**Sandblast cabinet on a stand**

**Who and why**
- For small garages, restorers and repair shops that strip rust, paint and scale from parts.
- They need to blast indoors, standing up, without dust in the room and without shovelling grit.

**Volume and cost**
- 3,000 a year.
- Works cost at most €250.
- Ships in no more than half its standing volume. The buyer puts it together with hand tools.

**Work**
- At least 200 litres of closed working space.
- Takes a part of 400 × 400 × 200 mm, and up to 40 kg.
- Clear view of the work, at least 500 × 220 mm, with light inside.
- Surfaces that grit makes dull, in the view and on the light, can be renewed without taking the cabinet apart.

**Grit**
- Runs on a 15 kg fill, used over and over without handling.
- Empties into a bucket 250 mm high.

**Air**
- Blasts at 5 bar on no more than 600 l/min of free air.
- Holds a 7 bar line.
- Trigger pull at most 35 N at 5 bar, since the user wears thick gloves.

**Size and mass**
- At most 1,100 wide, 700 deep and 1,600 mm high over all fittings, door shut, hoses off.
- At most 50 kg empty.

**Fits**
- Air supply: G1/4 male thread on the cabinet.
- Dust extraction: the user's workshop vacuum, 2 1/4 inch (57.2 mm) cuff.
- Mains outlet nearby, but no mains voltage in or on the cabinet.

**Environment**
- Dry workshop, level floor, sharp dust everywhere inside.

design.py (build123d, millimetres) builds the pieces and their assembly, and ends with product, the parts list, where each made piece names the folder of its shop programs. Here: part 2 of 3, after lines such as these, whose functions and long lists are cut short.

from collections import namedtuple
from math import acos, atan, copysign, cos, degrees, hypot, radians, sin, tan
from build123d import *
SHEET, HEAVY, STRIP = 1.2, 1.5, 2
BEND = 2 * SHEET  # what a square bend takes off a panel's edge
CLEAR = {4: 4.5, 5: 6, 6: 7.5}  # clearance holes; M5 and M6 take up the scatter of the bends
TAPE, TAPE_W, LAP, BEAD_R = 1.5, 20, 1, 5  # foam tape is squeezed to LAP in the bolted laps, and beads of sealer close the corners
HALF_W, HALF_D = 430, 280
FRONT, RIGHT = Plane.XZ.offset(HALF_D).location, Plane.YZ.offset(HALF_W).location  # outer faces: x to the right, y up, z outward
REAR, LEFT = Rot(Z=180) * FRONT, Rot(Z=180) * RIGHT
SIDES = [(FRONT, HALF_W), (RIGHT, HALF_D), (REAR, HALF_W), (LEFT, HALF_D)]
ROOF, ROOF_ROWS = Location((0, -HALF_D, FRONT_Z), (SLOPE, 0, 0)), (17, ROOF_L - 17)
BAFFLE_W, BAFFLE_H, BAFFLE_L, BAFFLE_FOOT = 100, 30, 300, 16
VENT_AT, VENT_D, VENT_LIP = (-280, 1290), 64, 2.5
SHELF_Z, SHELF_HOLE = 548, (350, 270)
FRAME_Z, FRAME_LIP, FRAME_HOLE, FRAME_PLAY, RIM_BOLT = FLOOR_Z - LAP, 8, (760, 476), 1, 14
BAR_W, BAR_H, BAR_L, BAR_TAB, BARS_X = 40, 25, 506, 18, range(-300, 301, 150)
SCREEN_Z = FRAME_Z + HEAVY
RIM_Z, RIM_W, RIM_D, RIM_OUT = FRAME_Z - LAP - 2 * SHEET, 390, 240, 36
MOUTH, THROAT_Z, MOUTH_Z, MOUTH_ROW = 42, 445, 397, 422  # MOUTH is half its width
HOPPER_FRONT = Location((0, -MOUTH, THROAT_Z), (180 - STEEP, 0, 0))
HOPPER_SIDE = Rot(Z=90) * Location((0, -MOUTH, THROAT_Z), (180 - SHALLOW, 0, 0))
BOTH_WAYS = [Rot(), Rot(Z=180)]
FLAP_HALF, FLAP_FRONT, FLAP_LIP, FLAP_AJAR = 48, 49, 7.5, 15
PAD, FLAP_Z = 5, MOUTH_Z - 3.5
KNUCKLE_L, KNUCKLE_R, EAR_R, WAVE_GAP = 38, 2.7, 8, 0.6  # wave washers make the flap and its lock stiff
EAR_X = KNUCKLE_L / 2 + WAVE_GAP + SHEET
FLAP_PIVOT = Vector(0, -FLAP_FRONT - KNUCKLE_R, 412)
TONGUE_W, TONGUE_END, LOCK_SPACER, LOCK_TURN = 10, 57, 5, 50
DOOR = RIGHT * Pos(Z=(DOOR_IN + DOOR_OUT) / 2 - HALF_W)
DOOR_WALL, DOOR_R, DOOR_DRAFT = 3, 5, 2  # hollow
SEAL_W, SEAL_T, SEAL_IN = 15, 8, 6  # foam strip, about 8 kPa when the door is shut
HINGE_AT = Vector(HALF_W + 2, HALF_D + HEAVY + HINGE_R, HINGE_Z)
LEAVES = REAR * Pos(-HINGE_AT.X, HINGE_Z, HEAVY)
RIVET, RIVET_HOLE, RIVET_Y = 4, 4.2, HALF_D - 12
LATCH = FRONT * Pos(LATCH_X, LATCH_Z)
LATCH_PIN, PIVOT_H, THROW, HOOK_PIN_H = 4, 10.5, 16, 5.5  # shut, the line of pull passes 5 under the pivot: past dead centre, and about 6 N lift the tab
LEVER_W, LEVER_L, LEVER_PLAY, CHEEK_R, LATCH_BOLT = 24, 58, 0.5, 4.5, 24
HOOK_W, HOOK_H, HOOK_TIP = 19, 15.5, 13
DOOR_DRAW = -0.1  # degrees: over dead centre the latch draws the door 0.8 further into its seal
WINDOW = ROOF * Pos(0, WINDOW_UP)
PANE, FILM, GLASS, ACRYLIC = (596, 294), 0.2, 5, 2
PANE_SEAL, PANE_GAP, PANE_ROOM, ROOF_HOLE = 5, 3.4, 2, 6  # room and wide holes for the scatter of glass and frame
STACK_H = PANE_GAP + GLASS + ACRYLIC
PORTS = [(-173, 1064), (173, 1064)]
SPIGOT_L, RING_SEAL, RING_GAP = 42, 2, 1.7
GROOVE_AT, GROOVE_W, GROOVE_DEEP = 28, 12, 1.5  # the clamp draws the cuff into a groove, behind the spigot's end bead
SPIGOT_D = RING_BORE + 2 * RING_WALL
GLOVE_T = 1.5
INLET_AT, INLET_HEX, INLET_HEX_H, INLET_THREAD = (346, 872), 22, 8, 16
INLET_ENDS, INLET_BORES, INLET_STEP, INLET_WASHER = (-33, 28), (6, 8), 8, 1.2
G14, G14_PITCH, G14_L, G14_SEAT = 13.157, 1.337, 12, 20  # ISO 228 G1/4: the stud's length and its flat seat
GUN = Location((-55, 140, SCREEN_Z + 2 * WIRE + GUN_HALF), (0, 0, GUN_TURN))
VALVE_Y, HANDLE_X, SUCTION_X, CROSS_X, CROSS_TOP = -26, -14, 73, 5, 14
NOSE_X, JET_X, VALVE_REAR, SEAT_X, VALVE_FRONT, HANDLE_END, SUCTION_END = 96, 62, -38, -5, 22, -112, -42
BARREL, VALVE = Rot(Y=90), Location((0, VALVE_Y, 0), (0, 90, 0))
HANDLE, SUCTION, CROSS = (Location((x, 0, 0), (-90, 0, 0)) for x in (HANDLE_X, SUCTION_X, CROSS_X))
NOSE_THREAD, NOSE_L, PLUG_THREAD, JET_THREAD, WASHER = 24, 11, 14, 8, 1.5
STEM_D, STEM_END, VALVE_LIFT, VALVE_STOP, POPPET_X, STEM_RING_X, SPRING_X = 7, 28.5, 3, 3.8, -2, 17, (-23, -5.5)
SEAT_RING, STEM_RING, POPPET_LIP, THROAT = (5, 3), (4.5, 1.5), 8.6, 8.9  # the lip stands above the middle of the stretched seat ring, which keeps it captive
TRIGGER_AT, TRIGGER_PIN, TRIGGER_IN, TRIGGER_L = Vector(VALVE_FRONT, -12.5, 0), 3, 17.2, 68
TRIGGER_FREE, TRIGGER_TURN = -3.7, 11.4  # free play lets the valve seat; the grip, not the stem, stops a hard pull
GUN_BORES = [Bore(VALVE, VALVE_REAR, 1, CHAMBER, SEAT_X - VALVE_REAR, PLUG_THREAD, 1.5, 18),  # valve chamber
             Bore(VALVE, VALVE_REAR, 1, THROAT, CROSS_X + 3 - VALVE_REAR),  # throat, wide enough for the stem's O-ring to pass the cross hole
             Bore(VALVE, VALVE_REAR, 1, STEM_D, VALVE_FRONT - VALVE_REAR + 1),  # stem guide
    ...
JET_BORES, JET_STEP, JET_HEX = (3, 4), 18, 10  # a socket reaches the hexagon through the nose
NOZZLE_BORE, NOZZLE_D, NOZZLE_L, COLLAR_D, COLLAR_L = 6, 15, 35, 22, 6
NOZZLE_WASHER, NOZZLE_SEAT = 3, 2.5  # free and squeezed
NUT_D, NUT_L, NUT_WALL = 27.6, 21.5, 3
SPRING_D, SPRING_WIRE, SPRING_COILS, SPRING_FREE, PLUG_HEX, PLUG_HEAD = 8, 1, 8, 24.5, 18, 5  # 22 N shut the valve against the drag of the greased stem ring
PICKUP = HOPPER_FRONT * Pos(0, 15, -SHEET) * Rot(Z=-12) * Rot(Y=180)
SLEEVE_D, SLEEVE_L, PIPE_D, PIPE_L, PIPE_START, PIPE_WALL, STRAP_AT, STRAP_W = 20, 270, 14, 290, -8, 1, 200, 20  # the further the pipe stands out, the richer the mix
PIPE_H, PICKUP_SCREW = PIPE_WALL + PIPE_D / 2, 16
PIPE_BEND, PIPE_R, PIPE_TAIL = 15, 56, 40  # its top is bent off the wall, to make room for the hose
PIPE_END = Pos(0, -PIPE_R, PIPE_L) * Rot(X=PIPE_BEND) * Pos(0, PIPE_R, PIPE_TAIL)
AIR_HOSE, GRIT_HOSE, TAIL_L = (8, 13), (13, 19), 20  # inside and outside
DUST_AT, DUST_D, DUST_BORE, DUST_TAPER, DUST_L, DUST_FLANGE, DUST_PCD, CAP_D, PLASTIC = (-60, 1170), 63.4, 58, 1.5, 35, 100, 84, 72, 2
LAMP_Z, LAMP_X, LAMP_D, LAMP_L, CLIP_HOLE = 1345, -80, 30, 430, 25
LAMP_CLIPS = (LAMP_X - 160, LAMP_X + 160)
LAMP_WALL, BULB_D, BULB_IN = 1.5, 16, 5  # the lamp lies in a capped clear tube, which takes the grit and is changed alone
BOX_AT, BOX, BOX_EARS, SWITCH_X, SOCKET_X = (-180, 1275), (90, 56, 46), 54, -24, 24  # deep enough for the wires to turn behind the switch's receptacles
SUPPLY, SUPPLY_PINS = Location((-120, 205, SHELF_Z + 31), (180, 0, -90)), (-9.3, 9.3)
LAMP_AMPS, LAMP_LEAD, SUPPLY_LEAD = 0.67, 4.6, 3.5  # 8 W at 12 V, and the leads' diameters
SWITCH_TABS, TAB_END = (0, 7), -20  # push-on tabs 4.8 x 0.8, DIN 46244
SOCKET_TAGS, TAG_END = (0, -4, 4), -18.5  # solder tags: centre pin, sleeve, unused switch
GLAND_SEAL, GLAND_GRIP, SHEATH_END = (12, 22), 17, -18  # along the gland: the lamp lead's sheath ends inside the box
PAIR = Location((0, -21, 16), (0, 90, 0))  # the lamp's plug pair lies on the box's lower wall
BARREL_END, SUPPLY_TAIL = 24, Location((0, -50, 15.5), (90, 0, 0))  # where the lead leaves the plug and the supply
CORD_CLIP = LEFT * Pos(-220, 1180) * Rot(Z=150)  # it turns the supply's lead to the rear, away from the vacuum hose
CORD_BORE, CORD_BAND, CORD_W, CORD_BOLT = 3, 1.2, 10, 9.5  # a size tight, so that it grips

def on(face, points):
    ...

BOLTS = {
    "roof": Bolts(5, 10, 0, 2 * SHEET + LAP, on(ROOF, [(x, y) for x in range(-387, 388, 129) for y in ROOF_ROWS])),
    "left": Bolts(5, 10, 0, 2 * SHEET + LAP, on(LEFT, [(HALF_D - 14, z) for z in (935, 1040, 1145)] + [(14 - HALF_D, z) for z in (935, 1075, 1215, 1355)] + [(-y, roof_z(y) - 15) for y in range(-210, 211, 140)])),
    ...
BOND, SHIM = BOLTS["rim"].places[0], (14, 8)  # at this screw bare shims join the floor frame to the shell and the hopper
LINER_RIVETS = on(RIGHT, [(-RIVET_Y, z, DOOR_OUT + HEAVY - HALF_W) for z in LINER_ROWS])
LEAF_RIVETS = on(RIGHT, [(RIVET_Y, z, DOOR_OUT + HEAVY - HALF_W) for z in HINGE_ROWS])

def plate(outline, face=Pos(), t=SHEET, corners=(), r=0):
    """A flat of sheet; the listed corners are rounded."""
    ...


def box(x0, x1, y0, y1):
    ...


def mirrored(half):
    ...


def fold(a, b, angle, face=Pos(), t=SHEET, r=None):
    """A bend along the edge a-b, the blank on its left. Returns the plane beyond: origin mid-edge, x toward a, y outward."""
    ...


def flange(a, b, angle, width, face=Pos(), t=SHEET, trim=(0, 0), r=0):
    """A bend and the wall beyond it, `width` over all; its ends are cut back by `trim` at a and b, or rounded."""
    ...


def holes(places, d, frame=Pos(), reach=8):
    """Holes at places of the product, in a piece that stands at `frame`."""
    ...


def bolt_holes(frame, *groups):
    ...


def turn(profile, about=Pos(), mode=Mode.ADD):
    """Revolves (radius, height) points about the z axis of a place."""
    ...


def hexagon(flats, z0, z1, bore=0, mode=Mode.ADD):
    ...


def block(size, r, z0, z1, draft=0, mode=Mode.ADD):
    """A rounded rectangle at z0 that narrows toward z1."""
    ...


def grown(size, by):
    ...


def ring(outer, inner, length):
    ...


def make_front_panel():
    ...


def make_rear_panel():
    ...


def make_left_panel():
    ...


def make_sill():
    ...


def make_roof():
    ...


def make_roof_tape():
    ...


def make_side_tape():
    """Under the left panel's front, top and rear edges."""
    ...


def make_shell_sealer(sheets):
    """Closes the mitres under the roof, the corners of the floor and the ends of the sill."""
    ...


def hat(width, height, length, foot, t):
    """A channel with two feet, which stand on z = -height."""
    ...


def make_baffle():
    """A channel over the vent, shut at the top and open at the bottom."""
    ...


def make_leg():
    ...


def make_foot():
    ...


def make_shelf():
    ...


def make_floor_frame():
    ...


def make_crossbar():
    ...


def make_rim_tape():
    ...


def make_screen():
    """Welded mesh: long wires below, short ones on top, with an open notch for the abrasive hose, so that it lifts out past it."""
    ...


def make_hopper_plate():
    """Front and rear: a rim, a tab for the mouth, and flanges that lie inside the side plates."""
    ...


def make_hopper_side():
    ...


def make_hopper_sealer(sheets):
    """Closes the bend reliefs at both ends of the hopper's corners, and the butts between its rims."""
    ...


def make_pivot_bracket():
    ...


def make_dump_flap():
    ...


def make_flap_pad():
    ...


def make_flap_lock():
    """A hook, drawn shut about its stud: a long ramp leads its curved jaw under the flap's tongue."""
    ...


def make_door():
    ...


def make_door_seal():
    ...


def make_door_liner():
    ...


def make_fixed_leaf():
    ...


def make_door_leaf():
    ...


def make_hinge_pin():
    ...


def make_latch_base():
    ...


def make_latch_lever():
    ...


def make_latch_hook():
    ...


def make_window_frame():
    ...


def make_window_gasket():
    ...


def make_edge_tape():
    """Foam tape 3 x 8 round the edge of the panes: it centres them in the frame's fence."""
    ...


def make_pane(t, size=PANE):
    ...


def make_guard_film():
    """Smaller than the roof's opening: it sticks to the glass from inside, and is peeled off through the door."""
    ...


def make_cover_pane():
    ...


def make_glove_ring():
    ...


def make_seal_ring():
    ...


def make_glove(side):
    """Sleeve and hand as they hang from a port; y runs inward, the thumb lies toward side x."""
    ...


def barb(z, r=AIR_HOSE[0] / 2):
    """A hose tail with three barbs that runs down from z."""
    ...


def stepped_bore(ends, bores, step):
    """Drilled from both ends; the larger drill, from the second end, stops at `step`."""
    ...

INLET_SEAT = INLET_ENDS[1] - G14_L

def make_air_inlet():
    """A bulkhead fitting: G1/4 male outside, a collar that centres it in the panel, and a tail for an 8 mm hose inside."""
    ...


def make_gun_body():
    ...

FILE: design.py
def make_trigger():
    """A channel; y runs up its face, and the pin lies at y = 0."""
    half, pin, top = TRIGGER_IN / 2 - SHEET, STEM_END - TRIGGER_AT.X - SHEET, -0.5
    cheek = [(-TRIGGER_L, 0), (top, 0), (top, 0.8), (4.5, 0.8), (4.5, pin + 4.5), (-TRIGGER_L, pin + 4.5)]
    middle = (top - TRIGGER_L) / 2
    with BuildPart() as trigger:
        plate(box(-half, half, -TRIGGER_L - 2, top))
        for s in (-1, 1):
            wall = fold(*[(s * half, -TRIGGER_L), (s * half, top)][::s], 90)
            plate([(s * (middle - y), deep) for y, deep in cheek], wall, corners=(3, 4, 5), r=3)
            holes(on(wall, [(s * middle, pin)]), TRIGGER_PIN + 0.2, reach=2)
        flange((-half, -TRIGGER_L - 2), (half, -TRIGGER_L - 2), -35, 10, r=4)
    return trigger.part


STEM_R, STEM_TAIL = STEM_D / 2 - 0.03, SPRING_X[1] - 5
STEM_SHAPE = [(STEM_R - 1.5, STEM_END), (STEM_R, STEM_END - 1.5), (STEM_R, POPPET_X + 4), (POPPET_LIP / 2, POPPET_X + 3), (POPPET_LIP / 2, POPPET_X - 1.5), (5.2, POPPET_X - 1.5), (5.2, STEM_TAIL)]
STEM_GROOVES = {"O-ring groove": (STEM_RING[0] / 2, STEM_RING_X - 1, STEM_RING_X + 1), "neck that passes the air": (2.2, POPPET_X + 3, 12),
                "seat ring groove": (SEAT_RING[0] / 2 + 0.15, POPPET_X - 1.5, POPPET_X + 2), "spring guide": (2.6, STEM_TAIL, SPRING_X[1])}


def make_valve_stem():
    with BuildPart() as stem:
        turn([(0, STEM_END), *STEM_SHAPE, (0, STEM_TAIL)])
        for r, z0, z1 in STEM_GROOVES.values():
            turn(box(r, STEM_D, z0, z1), mode=Mode.SUBTRACT)
    return stem.part


def make_valve_spring():
    return ring(SPRING_D, SPRING_D - 2 * SPRING_WIRE, SPRING_X[1] - SPRING_X[0])


PLUG_SEAT, PLUG_POST = VALVE_REAR - WASHER, STEM_TAIL - VALVE_STOP
PLUG_SHAPE = [(2.1, PLUG_POST), (2.6, PLUG_POST - 0.5), (2.6, SPRING_X[0]), (6, SPRING_X[0]), (PLUG_THREAD / 2, SPRING_X[0] - 1), (PLUG_THREAD / 2, PLUG_SEAT + 2.5), (5.9, PLUG_SEAT + 2.5), (5.9, PLUG_SEAT)]


def make_valve_plug():
    """Its post guides the spring and stops the stem."""
    with BuildPart() as plug:
        hexagon(PLUG_HEX, PLUG_SEAT - PLUG_HEAD, PLUG_SEAT)
        turn([(0, PLUG_POST), *PLUG_SHAPE, (0, PLUG_SEAT)])
    return plug.part


JET_ENDS = (32, -12)
JET_NOSE = [(2.5, JET_ENDS[0]), (3.5, 22), (3.5, 4)]
JET_TAIL = [(3.25, 0), (3.25, -2), (JET_THREAD / 2, -2), (JET_THREAD / 2, JET_ENDS[1] + 0.75), (3.25, JET_ENDS[1])]


def make_air_jet():
    with BuildPart() as jet:
        hexagon(JET_HEX, 0, JET_NOSE[-1][1])
        turn([(0, JET_ENDS[0]), *JET_NOSE, *JET_TAIL, (0, JET_ENDS[1])])
        stepped_bore(JET_ENDS, JET_BORES, JET_STEP)
    return jet.part


def make_nozzle():
    r, collar = NOZZLE_D / 2, COLLAR_D / 2
    with BuildPart() as nozzle:
        turn([(7, 0), (collar - 0.5, 0), (collar, 0.5), (collar, COLLAR_L), (r, COLLAR_L), (r, NOZZLE_L - 1), (r - 1, NOZZLE_L), (NOZZLE_BORE / 2, NOZZLE_L), (NOZZLE_BORE / 2, 14)])
    return nozzle.part


NUT_TAP, NUT_DRILL, NUT_HOLE, NUT_MOUTH = 12, 22.5, NOZZLE_D + 1, NUT_WALL - NUT_L
NUT_OUT = [(NUT_D / 2 - 0.5, NUT_MOUTH), (NUT_D / 2, NUT_MOUTH + 0.5), (NUT_D / 2, NUT_WALL - 2), (NUT_D / 2 - 2, NUT_WALL)]


def make_nozzle_washer():
    """Drops into the nut behind the nozzle; the nut's bore centres both."""
    return ring(COLLAR_D, NUT_HOLE, NOZZLE_WASHER)


def make_nozzle_nut():
    """Knurled; z = 0 is the shoulder that bears on the nozzle's collar."""
    with BuildPart() as nut:
        turn([(NOSE_THREAD / 2, NUT_MOUTH), *NUT_OUT, (NUT_HOLE / 2, NUT_WALL), (NUT_HOLE / 2, 0),
              (NUT_DRILL / 2, 0), (NUT_DRILL / 2, NUT_MOUTH + NUT_TAP), (NOSE_THREAD / 2, NUT_MOUTH + NUT_TAP)])
    return nut.part


# ---- Pickup, dust port and switch box
STRAP_H = SLEEVE_D + 1 + STRIP
SLEEVE_HOLE = Location((0, -SLEEVE_D / 2, STRAP_AT), (90, 0, 0))


def make_pickup_sleeve():
    """Leads air down to the mouth of the pipe that slides in it; the strap's screw passes through its wall and clamps both."""
    with BuildPart() as sleeve:
        add(ring(SLEEVE_D, SLEEVE_D - 2 * PIPE_WALL, SLEEVE_L))
        holes([SLEEVE_HOLE], 5.5, reach=4)
    return sleeve.part


def make_pickup_pipe():
    with BuildPart() as pipe:
        with BuildLine(Plane.YZ) as path:
            straight = Line((0, 0), (0, PIPE_L))
            bend = JernArc(straight @ 1, straight % 1, PIPE_R, PIPE_BEND)
            Line(bend @ 1, bend @ 1 + PIPE_TAIL * (bend % 1))
        with BuildSketch():
            Circle(PIPE_D / 2)
            Circle(PIPE_D / 2 - PIPE_WALL, mode=Mode.SUBTRACT)
        sweep(path=path.wire())
    return pipe.part


def make_pickup_strap():
    with BuildPart() as strap:
        hat(SLEEVE_D + 1 + 2 * STRIP, STRAP_H, STRAP_W, 18, STRIP)
        holes([Pos()], CLEAR[5])
    return strap.part


def make_dust_port():
    """A 2 1/4 inch (57.2) vacuum cuff wedges in its tapered bore; a 63 mm hose slips over it."""
    r, bore, t = DUST_D / 2, DUST_BORE / 2, PLASTIC + 1
    with BuildPart() as port:
        turn([(bore - DUST_TAPER / 2, 0), (DUST_FLANGE / 2, 0), (DUST_FLANGE / 2 - 0.1, t), (r + 0.3, t), (r, DUST_L), (bore, DUST_L)])
        fillet(port.edges().filter_by(GeomType.CIRCLE).sort_by(SortBy.RADIUS)[3], 0.8)
        holes(PolarLocations(DUST_PCD / 2, 4), CLEAR[4])
    return port.part


def make_cap():
    """A soft tapered plug that grips in the dust port or the vent's ring while the cabinet is idle."""
    r = DUST_BORE / 2 + 0.6
    with BuildPart() as cap:
        turn([(0, -12), (r - 1, -12), (r, 0), (CAP_D / 2, 0), (CAP_D / 2, PLASTIC), (r - PLASTIC + 0.1, PLASTIC), (r - PLASTIC - 0.9, PLASTIC - 12), (0, PLASTIC - 12)])
    return cap.part


def make_switch_box():
    size, high = BOX[:2], BOX[2]
    with BuildPart() as case:
        block(size, 6, 0, high, 1.5)
        fillet(case.faces().sort_by(Axis.Z)[-1].edges(), 3)
        block((2 * BOX_EARS + 16, 18), 8, 0, PLASTIC + 1, 2)
        block(grown(size, -PLASTIC), 6 - PLASTIC, 0, high - PLASTIC, 1.5, Mode.SUBTRACT)
        fillet(case.faces().filter_by(Axis.Z).sort_by(Axis.Z)[-2].edges(), 1)
        holes(on(Pos(), [(-BOX_EARS, 0), (BOX_EARS, 0)]), CLEAR[4])
        holes([Pos(SOCKET_X, 0, high)], 12.2)
        with Locations((SWITCH_X, 0, high)):
            Box(19.4, 13, 8, mode=Mode.SUBTRACT)  # for a 21 x 15 rocker switch in a 2 mm wall
    return case.part


# ---- Bought parts
HEADS = {4: (8, 3.1), 5: (9.5, 3.7), 6: (12, 4.6)}  # ISO 7045
FLANGE_NUTS = {4: (7, 4.6, 10), 5: (8, 5, 11.8), 6: (10, 6, 14.2)}


def make_screw(d, length):
    head, high = HEADS[d]
    with BuildPart() as screw:
        turn([(0, -length), (d / 2, -length), (d / 2, 0), (head / 2, 0), (head / 2, high), (0, high)])
        fillet(screw.edges().sort_by(Axis.Z)[-1], 0.6 * high)
        with Locations(Pos(Z=high), Pos(Z=high) * Rot(Z=90)):
            Box(0.9 * d, 0.2 * d, high, mode=Mode.SUBTRACT)
    return screw.part


def make_nut(d, flats, high, collar=0):
    with BuildPart() as nut:
        hexagon(flats, 0, high, d)
        if collar:
            turn([(d / 2, 0), (collar / 2, 0), (collar / 2, 1), (d / 2, 1)])
    return nut.part


def make_rivet(d, grip):
    with BuildPart() as rivet:
        head = [(d / 2, 0), (0.875 * d, 0), (0.6 * d, 0.45 * d), (0, 0.6 * d)]
        turn(head + [(r, -grip - z) for r, z in reversed(head)])
    return rivet.part


def make_blind_rivet(grip):
    r = RIVET / 2
    with BuildPart() as rivet:
        turn([(0, 0.5), (1.2, 0.5), (1.2, 1.7), (2.7, 1.4), (4.2, 0.6), (4.2, 0), (r, 0), (r, -grip), (2.9, -grip), (2.9, -grip - 2), (r, -grip - 5), (0, -grip - 5)])
    return rivet.part


def make_turned(*profile):
    with BuildPart() as piece:
        turn(profile)
    return piece.part


def make_weld_stud():
    return make_turned((0, 0), (3.25, 0), (3.25, 0.75), (3, 1), (2.24, 1), (2.24, 2), (2.5, 2), (2.5, 15.5), (2, 16), (0, 16))


def make_screw_plug():
    with BuildPart() as plug:
        turn([(0, -8), (3.3, -8), (4, -7.3), (4, -1.5), (3.2, -1.5), (3.2, 0), (6, 0), (6, 2.5), (5.5, 3), (0, 3)])
        hexagon(4, -1, 3, mode=Mode.SUBTRACT)
    return plug.part


def make_o_ring(bore, cord):
    with BuildPart() as seal:
        Torus((bore + cord) / 2, cord / 2)
    return seal.part


def make_band(d, width, screw):
    """A band clip, drawn shut on diameter d by its screw."""
    with BuildPart() as clip:
        turn(box(d / 2, d / 2 + 0.7, -width / 2, width / 2))
        with Locations(Location((0, (d + screw) / 2 + 0.2, 0), (0, 90, 0))):
            Cylinder(screw / 2, 2.5 * screw)
    return clip.part


def make_vent_ring():
    with BuildPart() as grommet:
        turn(box(DUST_BORE / 2, CAP_D / 2 - 1, -SHEET - VENT_LIP, VENT_LIP))
        fillet(grommet.edges().filter_by(GeomType.CIRCLE), 1)
        turn(box(VENT_D / 2, CAP_D, -SHEET, 0), mode=Mode.SUBTRACT)
    return grommet.part


def make_lamp_cap(bore):
    """Plugs the clear tube and holds an end of the lamp; the bore closes round the lead."""
    plug, socket = LAMP_D / 2 - LAMP_WALL + 0.2, BULB_D / 2 - 0.1
    return make_turned((bore / 2, -BULB_IN), (socket, -BULB_IN), (socket, -15), (plug, -15), (plug, 0), (LAMP_D / 2, 0), (LAMP_D / 2, 4), (bore / 2, 4))


def make_hose_tail():
    with BuildPart() as tail:
        hexagon(17, 0, 6, 6)
        turn([(3, -8), (G14 / 2, -8), (G14 / 2, 6), *[(r, -z) for r, z in barb(-6)], (3, 28)])
    return tail.part


def make_hose(size, tips, leads, radius, *through):
    """From one tail to the other; z of a tip points into the hose, which runs straight on for its lead."""
    start, end = (Plane(tip) for tip in tips)
    with BuildPart() as hose:
        with BuildLine() as path:
            FilletPolyline(start.offset(-TAIL_L).origin, start.offset(leads[0]).origin, *through, end.offset(leads[1]).origin, end.offset(-TAIL_L).origin, radius=radius)
        with BuildSketch(start.offset(-TAIL_L)):
            Circle(size[1] / 2)
            Circle(size[0] / 2, mode=Mode.SUBTRACT)
        sweep(path=path.wire())
    return hose.part


def make_lamp_clip():
    r = LAMP_D / 2
    with BuildPart() as clip:
        turn(box(r, r + 1, -6, 6), Location((0, 0, r + STRIP), (0, 90, 0)))
        plate(box(-6, 6, -CLIP_HOLE - 7, 0), Pos(Z=STRIP), STRIP, (0, 1), 5)
        holes([Pos(0, -CLIP_HOLE)], CLEAR[5])
    return clip.part


def make_switch():
    with BuildPart() as switch:
        block((21, 15), 1, 0, 2)
        chamfer(switch.faces().sort_by(Axis.Z)[-1].edges(), 0.5)
        plate(box(-9.45, 9.45, -6.35, 6.35), t=12.5)
        with BuildSketch(Plane.XZ):  # snap wedges
            Polygon(*mirrored([(9.4, -8.1), (10.15, -2.9), (9.4, -0.8)]), align=None)
        extrude(amount=2.85, both=True)
        Box(16.9, 11.3, 9.2, mode=Mode.SUBTRACT)
        holes([Location((0, 0, 1), (90, 0, 0))], 1.3, reach=6.1)
        with Locations(*[(x, 0, TAB_END) for x in SWITCH_TABS]):
            Box(0.8, 4.8, 7.5, align=(Align.CENTER, Align.CENTER, Align.MIN))
    return switch.part


def make_rocker():
    """Drawn off."""
    pivot = Location((0, 0, 1), (0, -10, 0))
    with BuildPart() as rocker:
        with BuildSketch(Plane(pivot * Rot(X=90))):
            Circle(8.3)
            Polygon((0, 1.3), (-8.3, 2.76), (-8.3, -2), (8.3, -2), (8.3, 2.76), align=None, mode=Mode.INTERSECT)
        extrude(amount=5.5, both=True)
        turn(box(0, 0.6, -6.05, 6.05), pivot * Rot(X=90))
    return rocker.part


def make_socket():
    with BuildPart() as socket:
        turn(box(0, 6, -14, 0))
        Box(12, 11, 28, mode=Mode.INTERSECT)
        turn([(0, 0), (6.9, 0), (6.9, 1.5), (6.4, 2), (0, 2)])
        turn(box(0, 3.15, -8, 2), mode=Mode.SUBTRACT)
    return socket.part


def make_socket_contacts():
    with BuildPart() as contacts:
        turn([(0, -8), (1, -8), (1, 0.5), (0.5, 1), (0, 1)])
        with Locations(*[(0, y, TAG_END) for y in SOCKET_TAGS]):
            Box(2.2, 0.4, 4.5, align=(Align.CENTER, Align.CENTER, Align.MIN))
    return contacts.part


def make_socket_nut():
    with BuildPart() as nut:
        with BuildSketch(Plane.XY.offset(-PLASTIC)):
            RegularPolygon(7, 6, major_radius=False, rotation=30)
            Circle(6.02, mode=Mode.SUBTRACT)
        extrude(amount=-4.3)
    return nut.part


def make_gland():
    with BuildPart() as gland:
        hexagon(15, 0, 3.5, 6.5)
        turn([(3.25, -8), (6, -8), (6, 5.5), (8.4, 5.5), (8.4, 16), (6, 22), (3.25, 22)])
        turn(box(LAMP_LEAD / 2, 3.25, *GLAND_SEAL))
    return gland.part


def make_cord_clip():
    r, half = CORD_BORE / 2 + CORD_BAND, CORD_W / 2
    loop = Location((0, 0, r), (90, 0, 0))
    with BuildPart() as clip:
        turn(box(0, r, -half, half), loop)
        plate(box(0, CORD_BOLT + half, -half, half), Pos(Z=2 * CORD_BAND), 2 * CORD_BAND, (1, 2), 4)
        holes([loop], CORD_BORE)
        bolt_holes(CORD_CLIP, "cord")
    return clip.part


def make_supply():
    """Its pins point down; the lead leaves toward -y."""
    with BuildPart() as supply:
        with Locations((0, -4, 15.5)):
            Box(44, 72, 31)
        fillet(supply.edges().filter_by(Axis.Z), 6)
        fillet(supply.faces().sort_by(Axis.Z)[-1].edges(), 3)
        plate(mirrored([(12.6, -6.8), (17.6, 0), (12.6, 6.8)]), t=17, corners=range(6), r=2)
        for x in SUPPLY_PINS:
            turn(box(0, 1.9, -27, -17), Pos(X=x))
        turn([(0, -10), (3.8, -10), (2.8, 0), (0, 0)], SUPPLY_TAIL)
    return supply.part


def make_supply_pins():
    with BuildPart() as pins:
        for x in SUPPLY_PINS:
            turn([(0, -36), (1, -36), (2, -35), (2, -27), (0, -27)], Pos(X=x))
    return pins.part


def heads(size, length):
    return [p * Pos(Z=b.over) for b in BOLTS.values() if (b.size, b.length) == (size, length) for p in b.places]


def nuts(size):
    return [p * Pos(Z=-b.under) * Rot(X=180) for b in BOLTS.values() if b.size == size for p in b.places]


def copies(piece, places):
    return [place * piece for place in places]


if __name__ == "__main__":
    flip = Rot(X=180)
    corners = [side * Pos(half + HEAVY, 0, HEAVY) for side, half in SIDES]
    ports, inlet = on(FRONT, PORTS), FRONT * Pos(*INLET_AT)
    dust, vent, case = LEFT * Pos(*DUST_AT), REAR * Pos(*VENT_AT), LEFT * Pos(*BOX_AT)
    switch, socket = case * Pos(SWITCH_X, 0, BOX[2]), case * Pos(SOCKET_X, 0, BOX[2])
    flap = Pos(FLAP_PIVOT) * Rot(X=-FLAP_AJAR) * Pos(-FLAP_PIVOT) * Pos(Z=FLAP_Z)
    pivot = Pos(FLAP_PIVOT) * Rot(Y=90)
    stud = Location((0, MOUTH, MOUTH_ROW), (90, 180, 0))
    barrel, valve = GUN * BARREL, GUN * VALVE
    tail = GUN * HANDLE * Pos(Z=HANDLE_END) * flip
    pipe = PICKUP * Pos(0, PIPE_START, PIPE_H) * Rot(X=-90)
    air_ends = inlet * Pos(Z=INLET_ENDS[0]) * flip, tail * Pos(Z=WASHER + 28)
    grit_ends = pipe * PIPE_END, GUN * SUCTION * Pos(Z=SUCTION_END) * flip
    lamp = Location((LAMP_X, HALF_D - SHEET - STRIP - LAMP_D / 2, LAMP_Z), (0, 90, 0))
    lamp_end, gland = lamp * flip * Pos(Z=LAMP_L / 2), case * flip * Pos(Z=SHEET)
    ears = LEVER_W + 2 * (LEVER_PLAY + HEAVY)
    shell = [FRONT * make_front_panel(), REAR * make_rear_panel(), LEFT * make_left_panel(), RIGHT * make_sill(), ROOF * make_roof()]
    plates, sides = (copies(wall, [way * place for way in BOTH_WAYS]) for wall, place in ((make_hopper_plate(), HOPPER_FRONT), (make_hopper_side(), HOPPER_SIDE)))
    rim_tapes = copies(make_rim_tape(), [Pos(Z=RIM_Z + SHEET), Pos(Z=FRAME_Z)])
    roof_tapes = copies(make_roof_tape(), on(ROOF, [(0, y, TAPE - SHEET - LAP) for y in ROOF_ROWS]))
    side_tape = RIGHT * Pos(Z=SHEET + LAP - TAPE - 2 * HALF_W) * make_side_tape()

    assembly = Compound(children=[
        shell[0],  # Front panel-1
        shell[1],  # Rear panel-1
        shell[2],  # Left panel-1
        shell[3],  # Sill-1
        shell[4],  # Roof-1
        *roof_tapes,  # Roof tape
        side_tape,  # Side tape-1
        make_shell_sealer([*shell, *roof_tapes, side_tape, rim_tapes[1]]),  # Shell sealer-1
        vent * Pos(0, 50 - BAFFLE_L / 2, -SHEET - BAFFLE_H) * flip * make_baffle(),  # Baffle-1
        *copies(make_leg(), corners),  # Leg
        *copies(make_foot(), [corner * Rot(X=-90) for corner in corners]),  # Foot
        Pos(Z=SHELF_Z) * make_shelf(),  # Shelf-1
        Pos(Z=FRAME_Z) * make_floor_frame(),  # Floor frame-1
        *copies(make_crossbar(), [Pos(x, 0, SCREEN_Z) for x in BARS_X]),  # Crossbar
        *rim_tapes,  # Rim tape
        *copies(ring(*SHIM, LAP), [BOND, BOND * Pos(Z=LAP + SHEET)]),  # Contact shim
        Pos(Z=SCREEN_Z) * make_screen(),  # Screen-1
        *plates,  # Hopper plate
        *sides,  # Hopper side
        make_hopper_sealer([*plates, *sides, rim_tapes[0]]),  # Hopper sealer-1
        Location((0, -MOUTH - SHEET, FLAP_PIVOT.Z), (90, 0, 0)) * make_pivot_bracket(),  # Pivot bracket-1
        flap * make_dump_flap(),  # Dump flap-1
        flap * make_flap_pad(),  # Flap pad-1
        pivot * Pos(Z=EAR_X) * make_screw(5, 50),  # Pivot screw-1
        *copies(make_nut(5, 8, 6.2), [pivot * flip * Pos(Z=EAR_X), stud * Pos(Z=LOCK_SPACER + STRIP + WAVE_GAP)]),  # Lock nut
        stud * make_weld_stud(),  # Weld stud-1
        stud * ring(12, 6.8, LOCK_SPACER),  # Lock spacer-1
        stud * Pos(Z=LOCK_SPACER + STRIP) * Rot(Z=LOCK_TURN) * make_flap_lock(),  # Flap lock-1
        *copies(ring(10, 5.3, 0.5), [stud * Pos(Z=LOCK_SPACER + STRIP), *[end * Pos(Z=KNUCKLE_L / 2) for end in (pivot, pivot * flip)]]),  # Wave washer
        DOOR * make_door(),  # Door-1
        RIGHT * make_door_seal(),  # Door seal-1
        FRONT * make_door_liner(),  # Door liner-1
        LEAVES * make_fixed_leaf(),  # Fixed leaf-1
        LEAVES * make_door_leaf(),  # Door leaf-1
        Pos(HINGE_AT) * make_hinge_pin(),  # Hinge pin-1
        *copies(make_blind_rivet(HEAVY + DOOR_WALL), LINER_RIVETS + LEAF_RIVETS),  # Door rivet
        LATCH * Pos(Z=HEAVY) * make_latch_base(),  # Latch base-1
        LATCH * Pos(Z=HEAVY) * make_latch_lever(),  # Latch lever-1
        LATCH * Pos(Z=HOOK_H) * make_latch_hook(),  # Latch hook-1
        LATCH * Location((0, ears / 2, PIVOT_H), (-90, 0, 0)) * make_rivet(LATCH_PIN, ears),  # Lever rivet-1
        LATCH * Location((-THROW, LEVER_W / 2, HOOK_PIN_H), (-90, 0, 0)) * make_rivet(LATCH_PIN, LEVER_W),  # Hook rivet-1
        WINDOW * make_window_frame(),  # Window frame-1
        WINDOW * Pos(Z=PANE_GAP - PANE_SEAL) * make_window_gasket(),  # Window gasket-1
        WINDOW * Pos(Z=PANE_GAP - 0.5) * make_edge_tape(),  # Edge tape-1
        WINDOW * Pos(Z=PANE_GAP - FILM) * make_guard_film(),  # Guard film-1
        WINDOW * Pos(Z=PANE_GAP) * make_pane(GLASS),  # Glass-1
        WINDOW * Pos(Z=STACK_H - ACRYLIC) * make_cover_pane(),  # Cover pane-1
        *copies(make_glove_ring(), [port * Pos(Z=RING_GAP) for port in ports]),  # Glove ring
        *copies(make_seal_ring(), ports),  # Seal ring
        ports[0] * Rot(X=-90) * make_glove(1),  # Left glove-1
        ports[1] * Rot(X=-90) * make_glove(-1),  # Right glove-1
        *copies(make_band(SPIGOT_D + 2 * (GLOVE_T - GROOVE_DEEP) - 1, 10, 7), [port * Pos(Z=-GROOVE_AT) for port in ports]),  # Glove clamp
        inlet * make_air_inlet(),  # Air inlet-1
        inlet * flip * Pos(Z=SHEET) * ring(26, 17, INLET_WASHER),  # Inlet washer-1
        inlet * flip * Pos(Z=SHEET + INLET_WASHER) * make_nut(INLET_THREAD, 22, 6),  # Inlet nut-1
        GUN * make_gun_body(),  # Gun body-1
        GUN * Location((STEM_END + SHEET, TRIGGER_AT.Y, 0), (0, 90, 0)) * make_trigger(),  # Trigger-1
        GUN * Pos(TRIGGER_AT) * Pos(Z=TRIGGER_IN / 2 + SHEET) * make_rivet(TRIGGER_PIN, TRIGGER_IN + BEND),  # Trigger rivet-1
        valve * make_valve_stem(),  # Valve stem-1
        valve * Pos(Z=POPPET_X) * make_o_ring(*SEAT_RING),  # Seat O-ring-1
        valve * Pos(Z=STEM_RING_X) * make_o_ring(*STEM_RING),  # Stem O-ring-1
        valve * Pos(Z=SPRING_X[0]) * make_valve_spring(),  # Valve spring-1
        valve * make_valve_plug(),  # Valve plug-1
        *copies(ring(18, 14, WASHER), [valve * Pos(Z=PLUG_SEAT), tail]),  # Sealing ring
        GUN * CROSS * Pos(Z=CROSS_TOP) * ring(12, 8.2, 1),  # Passage ring-1
        GUN * CROSS * Pos(Z=CROSS_TOP + 1) * make_screw_plug(),  # Passage plug-1
        barrel * Pos(Z=JET_X) * make_air_jet(),  # Air jet-1
        barrel * Pos(Z=NOSE_X) * make_nozzle_washer(),  # Nozzle washer-1
        barrel * Pos(Z=NOSE_X + NOZZLE_SEAT) * make_nozzle(),  # Nozzle-1

        barrel * Pos(Z=NOSE_X + NOZZLE_SEAT + COLLAR_L) * make_nozzle_nut(),  # Nozzle nut-1
        tail * Pos(Z=WASHER) * make_hose_tail(),  # Hose tail-1
        make_hose(AIR_HOSE, air_ends, (278, 150), 45, (250, 30, 840), (250, -130, 837.5)),  # Air hose-1
        *copies(make_band(AIR_HOSE[1] - 0.4, 8, 3), [end * Pos(Z=-10) for end in air_ends]),  # Air hose clip
        make_hose(GRIT_HOSE, grit_ends, (25, 100), 90, (72, -215, 930), (-105, -150, 890), (-85, 0, 885)),  # Abrasive hose-1
        *copies(make_band(GRIT_HOSE[1] - 0.4, 9, 3), [grit_ends[0] * Pos(Z=-10) * Rot(Z=180), grit_ends[1] * Pos(Z=-10)]),  # Abrasive hose clip
        PICKUP * Pos(Z=SLEEVE_D / 2) * Rot(X=-90) * make_pickup_sleeve(),  # Pickup sleeve-1
        pipe * make_pickup_pipe(),  # Pickup pipe-1
        PICKUP * Pos(0, STRAP_AT, STRAP_H) * make_pickup_strap(),  # Pickup strap-1
        PICKUP * Pos(0, STRAP_AT, STRAP_H) * make_nut(5, 10, 5),  # Weld nut-1
        PICKUP * Pos(0, STRAP_AT, PIPE_WALL + PIPE_D + PICKUP_SCREW) * make_screw(5, PICKUP_SCREW),  # Pickup screw-1
        dust * make_dust_port(),  # Dust port-1
        vent * make_vent_ring(),  # Vent ring-1
        *copies(make_cap(), [dust * Pos(Z=DUST_L), vent * Pos(Z=VENT_LIP)]),  # Cap
        lamp * make_turned(*box(0, BULB_D / 2, BULB_IN - LAMP_L / 2, LAMP_L / 2 - BULB_IN)),  # Lamp-1
        lamp * Pos(Z=-LAMP_L / 2) * ring(LAMP_D, LAMP_D - 2 * LAMP_WALL, LAMP_L),  # Lamp tube-1
        lamp_end * make_lamp_cap(LAMP_LEAD),  # Lamp cap-1
        lamp * Pos(Z=LAMP_L / 2) * make_lamp_cap(0),  # Blind cap-1
        *copies(make_lamp_clip(), [Location((x, HALF_D - SHEET, LAMP_Z), (90, 0, 0)) for x in LAMP_CLIPS]),  # Lamp clip
        case * make_switch_box(),  # Switch box-1
        switch * make_switch(),  # Switch-1
        switch * make_rocker(),  # Switch rocker-1
        socket * make_socket(),  # Socket-1
        socket * make_socket_contacts(),  # Socket contacts-1
        socket * make_socket_nut(),  # Socket nut-1
        gland * make_gland(),  # Cable gland-1
        case * make_nut(12, 15, 2.8),  # Gland nut-1
        socket * make_turned((1, -7.5), (2.75, -7.5), (2.75, 2), (5, 2), (5, BARREL_END), (0, BARREL_END), (0, 1.5), (1, 1.5)),  # Supply plug-1
        CORD_CLIP * make_cord_clip(),  # Cord clip-1
        SUPPLY * make_supply(),  # Power supply-1
        SUPPLY * make_supply_pins(),  # Supply pins-1
        *copies(make_screw(4, 10), heads(4, 10)),  # Screw M4x10
        *copies(make_screw(4, 20), heads(4, 20)),  # Screw M4x20
        *copies(make_screw(4, 25), heads(4, 25)),  # Screw M4x25
        *copies(make_screw(5, 10), heads(5, 10)),  # Screw M5x10
        *copies(make_screw(6, 12), heads(6, 12)),  # Screw M6x12
        *copies(make_screw(6, 16), heads(6, 16)),  # Screw M6x16
        *copies(make_nut(4, *FLANGE_NUTS[4]), nuts(4)),  # Nut M4
        *copies(make_nut(5, *FLANGE_NUTS[5]), nuts(5)),  # Nut M5
        *copies(make_nut(6, *FLANGE_NUTS[6]), nuts(6)),  # Nut M6
    ])

    # ---- The product
    def named(piece, count):
        return [f"{piece}-{k + 1}" for k in range(count)]

    def made(name, material, finish, **more):
        return {name: {"folder": name.lower().replace(" ", "_"), "material": material, "finish": finish, **more}}

    def bought(name, sold_as, material, finish, grams, *threads, **more):
        return {name: {"bought": sold_as, "material": material, "finish": finish, "grams": grams, "threads": list(threads), **more}}

    def thread(male, d, pitch, z0, z1, about=Pos()):
        return {"male": male, "d": d, "pitch": pitch, "from": point(about, 0, 0, z0), "to": point(about, 0, 0, z1)}

    def point(place, *at):
        return list((place * Pos(*at)).position) if at else list(place.position)

    def way(place, *along):
        return list((place * Pos(*along or (0, 0, 1))).position - place.position)

    def put(names, towards=None, travel=40, **more):
        step = {"put": names if isinstance(names, list) else [names], **more}
        return step | {"from": way(towards) if isinstance(towards, Location) else towards, "travel": travel} if towards else step

    def group(name, towards, travel, *steps, **more):
        return [{"group": name, "steps": list(steps)}, put("@" + name, towards, travel, **more)]

    def bolt_up(name, *way_out, inward=0):
        """Screws from outside, then nuts from inside; these come by `way_out`, and `inward` of the flanges."""
        b, before = BOLTS[name], list(BOLTS.values())[:list(BOLTS).index(name)]
        first_screw = sum(len(o.places) for o in before if o[:2] == b[:2]) + 1
        first_nut = sum(len(o.places) for o in before if o.size == b.size) + 1
        screws, paths = {}, {}
        for k, place in enumerate(b.places):
            out = tuple(round(v, 6) + 0 for v in way(place))
            off = tuple(-v * (b.length - b.over - b.under + 1 if way_out else 60) for v in out)
            aside = [(-copysign(inward, place.position.X), -copysign(inward, place.position.Y), copysign(inward / 2, way_out[0][2]))] if inward else []
            screws.setdefault(out, []).append(f"Screw M{b.size}x{b.length}-{first_screw + k}")
            paths.setdefault((off, *aside, *way_out), []).append(f"Nut M{b.size}-{first_nut + k}")
        return [put(names, out, b.length + 2) for out, names in screws.items()] + [put(names, path=path) for path, names in paths.items()]

    def joined(kind, *pairs):
        return [[a, b, kind] for a, b in pairs]

    RED, BLACK, ZINC, STEEL, FOAM = "#c4161c paint", "#1c1c1e plastic", "zinc steel", "steel DC01", "#2a2a2a foam"
    ROCKER, SOCKET = "rectangular rocker switch 21 x 15, cut-out 19.2 x 13, 1-pole, 6 A", "DC barrel socket, panel 5.5 x 2.1, M12, 24 V 1 A"
    ADAPTER = "plug-in power supply 230 V to 12 V, 1 A, 12 W, DC plug 5.5 x 2.1"
    UP, DOWN, forward, rearward = [0, 0, 1], [0, 0, -1], way(barrel), way(barrel, 0, 0, -1)
    BELOW, ABOVE, DOORWAY = (0, 0, -1500), (0, 0, 450), ((0, 0, 170), (900, 0, 0))
    pieces = {}
    for name in ("Front panel", "Rear panel", "Left panel", "Sill", "Roof", "Baffle", "Leg", "Shelf", "Floor frame", "Crossbar", "Hopper plate", "Hopper side",
                 "Pivot bracket", "Dump flap", "Flap lock", "Fixed leaf", "Door leaf", "Pickup strap"):
        pieces |= made(name, "steel S355MC" if name == "Crossbar" else STEEL, RED)
    for name in ("Door liner", "Latch base", "Latch lever", "Latch hook", "Trigger"):
        pieces |= made(name, STEEL, ZINC)
    for name, wide, thick, grams in (("Rim tape", TAPE_W, TAPE, 5), ("Roof tape", TAPE_W, TAPE, 2), ("Side tape", TAPE_W, TAPE, 3), ("Door seal", SEAL_W, SEAL_T, 14), ("Window gasket", SEAL_W, PANE_SEAL, 8), ("Edge tape", 8, 3, 4)):
        pieces |= bought(name, f"self-adhesive foam tape {wide} x {thick}, off the roll", "foam", FOAM, grams)
    for name in ("Window frame", "Glove ring", "Dust port"):
        pieces |= made(name, "PP", BLACK)
    for entry in [
        made("Foot", "rubber NR", "black rubber"), made("Seal ring", "rubber NR", "black rubber"), made("Nozzle washer", "rubber NBR", "black rubber"),
        made("Door", "HDPE", "#38383e plastic"), made("Cap", "rubber NR", "black rubber"), made("Switch box", "ABS", BLACK),
        made("Flap pad", "foam", FOAM), made("Guard film", "PET", "clear"), made("Cover pane", "acrylic", "clear"),
        made("Hinge pin", "cold-heading steel C10C", ZINC), made("Pickup sleeve", "mild steel S235", ZINC), made("Pickup pipe", "mild steel S235", ZINC),
        made("Air inlet", "brass C360", "nickel", threads=[thread(True, G14, G14_PITCH, INLET_ENDS[1], INLET_SEAT + 2.5), thread(True, INLET_THREAD, 1.5, -3, -11)]),
        made("Gun body", "aluminium A380", "aluminium", threads=[thread(True, NOSE_THREAD, 1.5, NOSE_X - NOSE_L, NOSE_X, BARREL)] +
             [thread(False, b.thread, b.pitch, b.start, b.start + b.way * b.thread_l, b.on) for b in GUN_BORES if b.thread]),
        made("Valve stem", "brass C360", "brass"), made("Valve spring", "stainless steel 304", "stainless"),
        made("Valve plug", "brass C360", "brass", threads=[thread(True, PLUG_THREAD, 1.5, SPRING_X[0], PLUG_SEAT + 2.5)]),
        made("Air jet", "steel C45", ZINC, threads=[thread(True, JET_THREAD, 1, -2, JET_ENDS[1])]),
        made("Nozzle", "ceramic Al2O3", "#e79ab4 ceramic"),
        made("Nozzle nut", "brass C360", "nickel", threads=[thread(False, NOSE_THREAD, 1.5, NUT_MOUTH, NUT_MOUTH + NUT_TAP)]),
        bought("Screen", "welded wire mesh 20 x 20 x 2.5, 800 x 500", "steel", RED, 1600),
        bought("Glass", "toughened glass 596 x 294 x 5", "glass", "clear", 2190),
        bought("Left glove", "blasting glove, left, 185 cuff", "rubber", "#26262a rubber", 400),
        bought("Right glove", "blasting glove, right, 185 cuff", "rubber", "#26262a rubber", 400),
        bought("Glove clamp", "worm-drive band clamp 170-190", "steel", ZINC, 40, flexible=True),
        bought("Air hose", "braided air hose 8 x 13, 20 bar", "rubber", "black rubber", 60, flexible=True),
        bought("Abrasive hose", "abrasive hose 13 x 19", "rubber", "#c9c4c0 rubber", 90, flexible=True),
        bought("Air hose clip", "mini hose clip 12-14", "steel", ZINC, 3, flexible=True),
        bought("Abrasive hose clip", "mini hose clip 18-20", "steel", ZINC, 4, flexible=True),
        bought("Hose tail", "hose barb fitting G1/4, hose 8 mm, straight, brass", "brass", "brass", 23, thread(True, G14, G14_PITCH, -1, -8)),
        bought("Sealing ring", "flat sealing ring DIN 7603 14 x 18 x 1.5, copper, for M14", "copper", "copper", 1.3),
        bought("Passage plug", "screw plug DIN908 M8x1, steel, hexagon socket 4", "mild steel S235", ZINC, 5.1, thread(True, 8, 1, -1.5, -8)),
        bought("Passage ring", "flat sealing ring DIN 7603 8 x 12 x 1, copper, for M8", "copper", "copper", 0.5),
        bought("Inlet nut", "brass bulkhead nut M16 x 1.5, 22 across flats", "brass", "nickel", 11, thread(False, INLET_THREAD, 1.5, 0, 6)),
        bought("Weld stud", "weld stud M5 x 16, ISO 13918 PT, steel 4.8, copper plated", "mild steel S235", "copper plated steel", 2, thread(True, 5, 0.8, 2, 16)),
        bought("Weld nut", "hexagon weld nut M5, 10 across flats, bare steel", "mild steel S235", RED, 2.5, thread(False, 5, 0.8, 0, 5)),
        bought("Contact shim", "shim ring DIN 988 8 x 14 x 1, stainless", "stainless steel 304", "stainless", 0.8),
        bought("Inlet washer", "serrated lock washer DIN 6798 A17, 26 x 17 x 1.2", "steel", ZINC, 2.8),
        bought("Shell sealer", "polyurethane seam sealer, red", "rubber", "#b0161c rubber", 27), bought("Hopper sealer", "polyurethane seam sealer, red", "rubber", "#b0161c rubber", 10),
        bought("Vent ring", "rubber grommet for a 64 mm hole, 64 x 58, 1.2 mm panel", "rubber", "black rubber", 8, flexible=True),
        bought("Lock spacer", "nylon spacer 12 x 6.8 x 5", "pa6", "black plastic", 0.4),
        bought("Door rivet", "blind rivet 4 x 8 for plastics, aluminium", "aluminium", "aluminium", 0.6, set=True),
        bought("Lamp", "LED tube lamp 12 V 8 W, 16 x 420, with lead", "glass", "white plastic", 60), bought("Lamp tube", "clear guard tube 30 x 1.5 x 430", "PC", "clear", 69),
        *[bought(name, f"end cap for a 30 mm guard tube and a 16 mm lamp, {kind}", "rubber", "#e8b800 rubber", 9) for name, kind in (("Lamp cap", "with cable entry"), ("Blind cap", "closed"))],
        bought("Cord clip", "nylon P-clip 3 mm, 10 wide, M4, black", "pa6", "black plastic", 0.5, flexible=True),
        bought("Lamp clip", "pipe clip 30 mm, steel, M5", "steel", ZINC, 14),
        bought("Switch", ROCKER, "pa66", "black plastic", 2.8), bought("Switch rocker", ROCKER, "pa66", "black plastic", 0.9),
        bought("Socket", SOCKET, "pa6, glass-filled", "black plastic", 2, thread(True, 12, 1, -14, 0)),
        bought("Socket contacts", SOCKET, "brass", "nickel", 0.4), bought("Socket nut", SOCKET, "brass", "nickel", 2.1, thread(False, 12, 1, -6.3, -PLASTIC)),
        bought("Gland nut", "thin panel nut M12x1.5, hexagon 15, 2.8 thick, brass", "brass", "nickel", 2, thread(False, 12, 1.5, 0, 2.8)),
        bought("Supply plug", "DC plug 5.5 x 2.1 on the supply's lead", "pvc", "black plastic", 5),
        bought("Power supply", ADAPTER, "black plastic", "black plastic", 65), bought("Supply pins", ADAPTER, "brass", "nickel", 2.3),
        *[bought(f"Nut M{d}", f"serrated flange nut M{d}, class 8, zinc plated" + ", DIN 6923" * (d > 4), "steel, class 8", ZINC, grams, thread(False, d, pitch, 0, FLANGE_NUTS[d][1]))
          for d, pitch, grams in ((4, 0.7, 1.4), (5, 0.8, 2.1), (6, 1, 3.6))],
    ]:
        pieces |= entry
    standard = {f"Screw M{b.size}x{b.length}": f"ISO7045 M{b.size}x{b.length}" for b in BOLTS.values()} | {
        "Pivot screw": "ISO7045 M5x50", "Pickup screw": f"ISO7045 M5x{PICKUP_SCREW}", "Lock nut": "ISO7040 M5", "Wave washer": "DIN137 M5",
        # the pivots are semi-tubular rivets, rolled over so that their shanks do not swell
        "Lever rivet": f"RIVET {LATCH_PIN}x{ears:g}", "Hook rivet": f"RIVET {LATCH_PIN}x{LEVER_W}", "Trigger rivet": f"RIVET {TRIGGER_PIN}x{TRIGGER_IN + BEND:g}",
        "Cable gland": "GLAND M12", "Seat O-ring": "ORING {}x{}".format(*SEAT_RING), "Stem O-ring": "ORING {}x{}".format(*STEM_RING)}
    pieces |= {name: {"bought": size} for name, size in standard.items()}

    def end(copy, by, place, *at, out=(0, 0, 1), **more):
        return {"on": copy, "by": by, "at": point(place, *at), "out": way(place, *out), **more}

    def hold(copy, place, *at, along=(0, 0, 1), **more):
        return {"by": copy, "at": point(place, *at), "along": way(place, *along), **more}

    def points(place, *spots):
        return [point(place, *spot) for spot in spots]

    def cores(plus):
        return [[plus, "1", "1", "red", LAMP_AMPS], ["0V", "2", "2", "black", LAMP_AMPS]]

    door_rivets, hopper = named("Door rivet", len(LINER_RIVETS + LEAF_RIVETS)), named("Hopper plate", 2) + named("Hopper side", 2)
    product = {
        "name": "Siphon blast cabinet on a stand, 220 litres",
        "yearly": 3000,
        "pieces": pieces,
        "bodies": {
            "frame": ["Front panel-1"],  # with it the gun, hoses and gloves, which in use move freely with the hands
            "door": ["Door-1", "Door liner-1", "Door leaf-1", *door_rivets],
            "lever": ["Latch lever-1", "Hook rivet-1"], "hook": ["Latch hook-1"],
            "flap": ["Dump flap-1", "Flap pad-1"], "lock": ["Flap lock-1"],
            "trigger": ["Trigger-1"], "stem": ["Valve stem-1", "Seat O-ring-1", "Stem O-ring-1"],
            "rocker": ["Switch rocker-1"], "dust cap": ["Cap-1"], "vent cap": ["Cap-2"]},
        "joins": [
            # spot and projection welds; the stud is welded by capacitor discharge
            *joined("weld", ("Baffle-1", "Rear panel-1"), ("Pivot bracket-1", "Hopper plate-1"), ("Pickup strap-1", "Hopper plate-1"), ("Weld stud-1", "Hopper plate-2"),
                    ("Weld nut-1", "Pickup strap-1"), *[(part, "Floor frame-1") for part in named("Crossbar", 5) + named("Contact shim", 2)]),
            # self-adhesive foam, and the film's peel-off tack
            *joined("glue", ("Flap pad-1", "Dump flap-1"), ("Window gasket-1", "Roof-1"), *[(part, "Glass-1") for part in ("Edge tape-1", "Guard film-1")], ("Edge tape-1", "Cover pane-1"),
                    ("Roof tape-1", "Front panel-1"), ("Roof tape-2", "Rear panel-1"), ("Rim tape-2", "Floor frame-1"), *[("Rim tape-1", wall) for wall in hopper],
                    *[("Side tape-1", edge) for edge in ("Front panel-1", "Rear panel-1", "Roof-1")],
                    *[("Door seal-1", edge) for edge in ("Front panel-1", "Rear panel-1", "Roof-1", "Sill-1")]),
            *joined("glue", *[("Hopper sealer-1", wall) for wall in hopper], *[("Shell sealer-1", wall) for wall in ("Front panel-1", "Rear panel-1", "Left panel-1", "Sill-1", "Roof-1")]),
            *joined("press", *zip(named("Foot", 4), named("Leg", 4)), *[(cap, part) for cap in ("Lamp cap-1", "Blind cap-1") for part in ("Lamp tube-1", "Lamp-1")]),
            *joined("press", ("Supply plug-1", "Socket contacts-1")),  # held by spring contacts, and pulled out by hand
            *joined("snap", ("Switch-1", "Switch box-1"), ("Vent ring-1", "Rear panel-1")),
            *joined("clamp", ("Left glove-1", "Glove ring-1"), ("Right glove-1", "Glove ring-2"), ("Glove clamp-1", "Left glove-1"), ("Glove clamp-2", "Right glove-1"),
                    ("Air hose-1", "Air inlet-1"), ("Air hose-1", "Hose tail-1"), ("Abrasive hose-1", "Pickup pipe-1"), ("Abrasive hose-1", "Gun body-1"),
                    *[(clip, hose + "-1") for hose in ("Air hose", "Abrasive hose") for clip in named(hose + " clip", 2)],
                    *[(clip, "Lamp tube-1") for clip in named("Lamp clip", 2)]),
            *joined("rests", ("Gun body-1", "Screen-1"), ("Power supply-1", "Shelf-1"), ("Hinge pin-1", "Fixed leaf-1"), *[("Screen-1", bar) for bar in named("Crossbar", 5)])],
        "joints": [
            {"name": "lever", "type": "hinge", "on": "frame", "moves": "lever", "at": point(LATCH, 0, 0, PIVOT_H), "axis": UP, "range": [0, 135], "after": {"hook": 120}, "holds_by": "hand"},
            {"name": "hook", "type": "hinge", "on": "lever", "moves": "hook", "at": point(LATCH, -THROW, 0, HOOK_PIN_H), "axis": DOWN, "range": [0, 135], "holds_by": "hand"},
            {"name": "door", "type": "hinge", "on": "frame", "moves": "door", "at": list(HINGE_AT), "axis": UP, "range": [DOOR_DRAW, 180], "after": {"hook": 120, "lever": 60}, "holds_by": ["Latch hook-1", "Door liner-1"]},
            {"name": "flap", "type": "hinge", "on": "frame", "moves": "flap", "at": list(FLAP_PIVOT), "axis": [-1, 0, 0], "range": [-FLAP_AJAR, 200], "holds_by": ["Wave washer-2", "Dump flap-1"]},
            {"name": "lock", "type": "hinge", "on": "frame", "moves": "lock", "at": point(stud), "axis": [0, -1, 0], "range": [-55, LOCK_TURN], "after": {"flap": -FLAP_AJAR}, "holds_by": ["Wave washer-1", "Flap lock-1"]},
            {"name": "trigger", "type": "hinge", "on": "frame", "moves": "trigger", "at": point(GUN, *TRIGGER_AT), "axis": DOWN, "range": [TRIGGER_FREE, TRIGGER_TURN]},
            {"name": "valve", "type": "slide", "on": "frame", "moves": "stem", "at": point(valve), "axis": rearward, "range": [0, VALVE_STOP]},
            {"name": "switch", "type": "hinge", "on": "frame", "moves": "rocker", "at": point(switch, 0, 0, 1), "axis": way(switch, 0, 1, 0), "range": [0, 20]},
            *[{"name": cap, "type": "slide", "on": "frame", "moves": cap, "at": point(at), "axis": way(at), "range": [0, 30], "loose": True} for cap, at in (("dust cap", dust), ("vent cap", vent))]],
        "stops": [{"joint": "lever", "at": 0, "between": ["Latch lever-1", "Front panel-1"]},
                  *[{"joint": "trigger", "at": end, "between": ["Trigger-1", "Gun body-1"]} for end in (TRIGGER_FREE, TRIGGER_TURN)],
                  {"joint": "valve", "at": VALVE_STOP, "between": ["Valve stem-1", "Valve plug-1"]},
                  {"joint": "lock", "at": LOCK_TURN, "between": ["Flap lock-1", "Dump flap-1"]}],
        "followers": [{"joint": "valve", "between": ["Valve stem-1", "Trigger-1"], "toward": -1}],
        "bends": [["Door seal-1", "Door-1"]],
        "springs": [{"copy": "Valve spring-1", "from": ["frame", point(valve, 0, 0, SPRING_X[0])], "to": ["stem", point(valve, 0, 0, SPRING_X[1])]}],
        "harnesses": [
            # wired on the bench, with insulated receptacles; the shrink sleeves on the solder tags are not drawn
            {"name": "Switch box", "after": "Socket nut-1",
             "ends": {"pin": end("Socket contacts-1", "solder", socket, 0, SOCKET_TAGS[0], TAG_END, out=DOWN),
                      "sleeve": end("Socket contacts-1", "solder", socket, 0, SOCKET_TAGS[1], TAG_END, out=DOWN),
                      "feed": end("Switch-1", "spade 4.8", switch, SWITCH_TABS[1], 0, TAB_END, out=DOWN),
                      "load": end("Switch-1", "spade 4.8", switch, SWITCH_TABS[0], 0, TAB_END, out=DOWN),
                      "outlet": end("Switch box-1", "JST SM 2", case * PAIR, mates="Lamp lead.plug")},
             "runs": [["pin", 70, *points(case, (20, 8, 16), (2, 17, 9), (-13, 9, 6)), "feed"],
                      ["load", 95, *points(case, (-21, -9, 6), (0, -16, 6), (26, -18, 8)), "outlet"],
                      ["sleeve", 60, *points(case, (33, -7, 16), (35, -20, 17)), "outlet"]],
             "wires": [["+12V", "pin.1", "feed.1", "AWG22 red", LAMP_AMPS], ["LAMP+", "load.1", "outlet.1", "AWG22 red", LAMP_AMPS],
                       ["0V", "sleeve.1", "outlet.2", "AWG22 black", LAMP_AMPS]]},
            # cap and gland are threaded on before the plug's housing, and ride on the lead; the plug passes the panel's hole and the gland's nut
            {"name": "Lamp lead", "after": "Gland nut-1",
             "ends": {"lamp": end("Lamp-1", "lead", lamp_end, 0, 0, -BULB_IN),
                      "strip": {"by": "strip", "at": point(gland, 0, 0, SHEATH_END), "along": way(case)},
                      "plug": end("Switch box-1", "JST SM 2", case * PAIR, out=DOWN, mates="Switch box.outlet", fitted_in_place=True)},
             "holds": {"cap": hold("Lamp cap-1", lamp_end), "gland": hold("Cable gland-1", gland, 0, 0, GLAND_GRIP)},
             "runs": [["lamp", BULB_IN, "cap", 180, "gland", GLAND_GRIP - SHEATH_END, "strip"],
                      ["strip", 75, *points(case, (-6, -7, 32), (-25, -17, 30), (-29, -21, 19)), "plug"]],
             "cables": [{"kind": "2x0.34 PUR cable", "d": LAMP_LEAD, "from": "lamp", "to": "strip", "cores": cores("LAMP+")}],
             "wires": [[net, f"strip.{a}", f"plug.{b}", f"0.34 mm2 {colour}", amps] for net, a, b, colour, amps in cores("LAMP+")]},
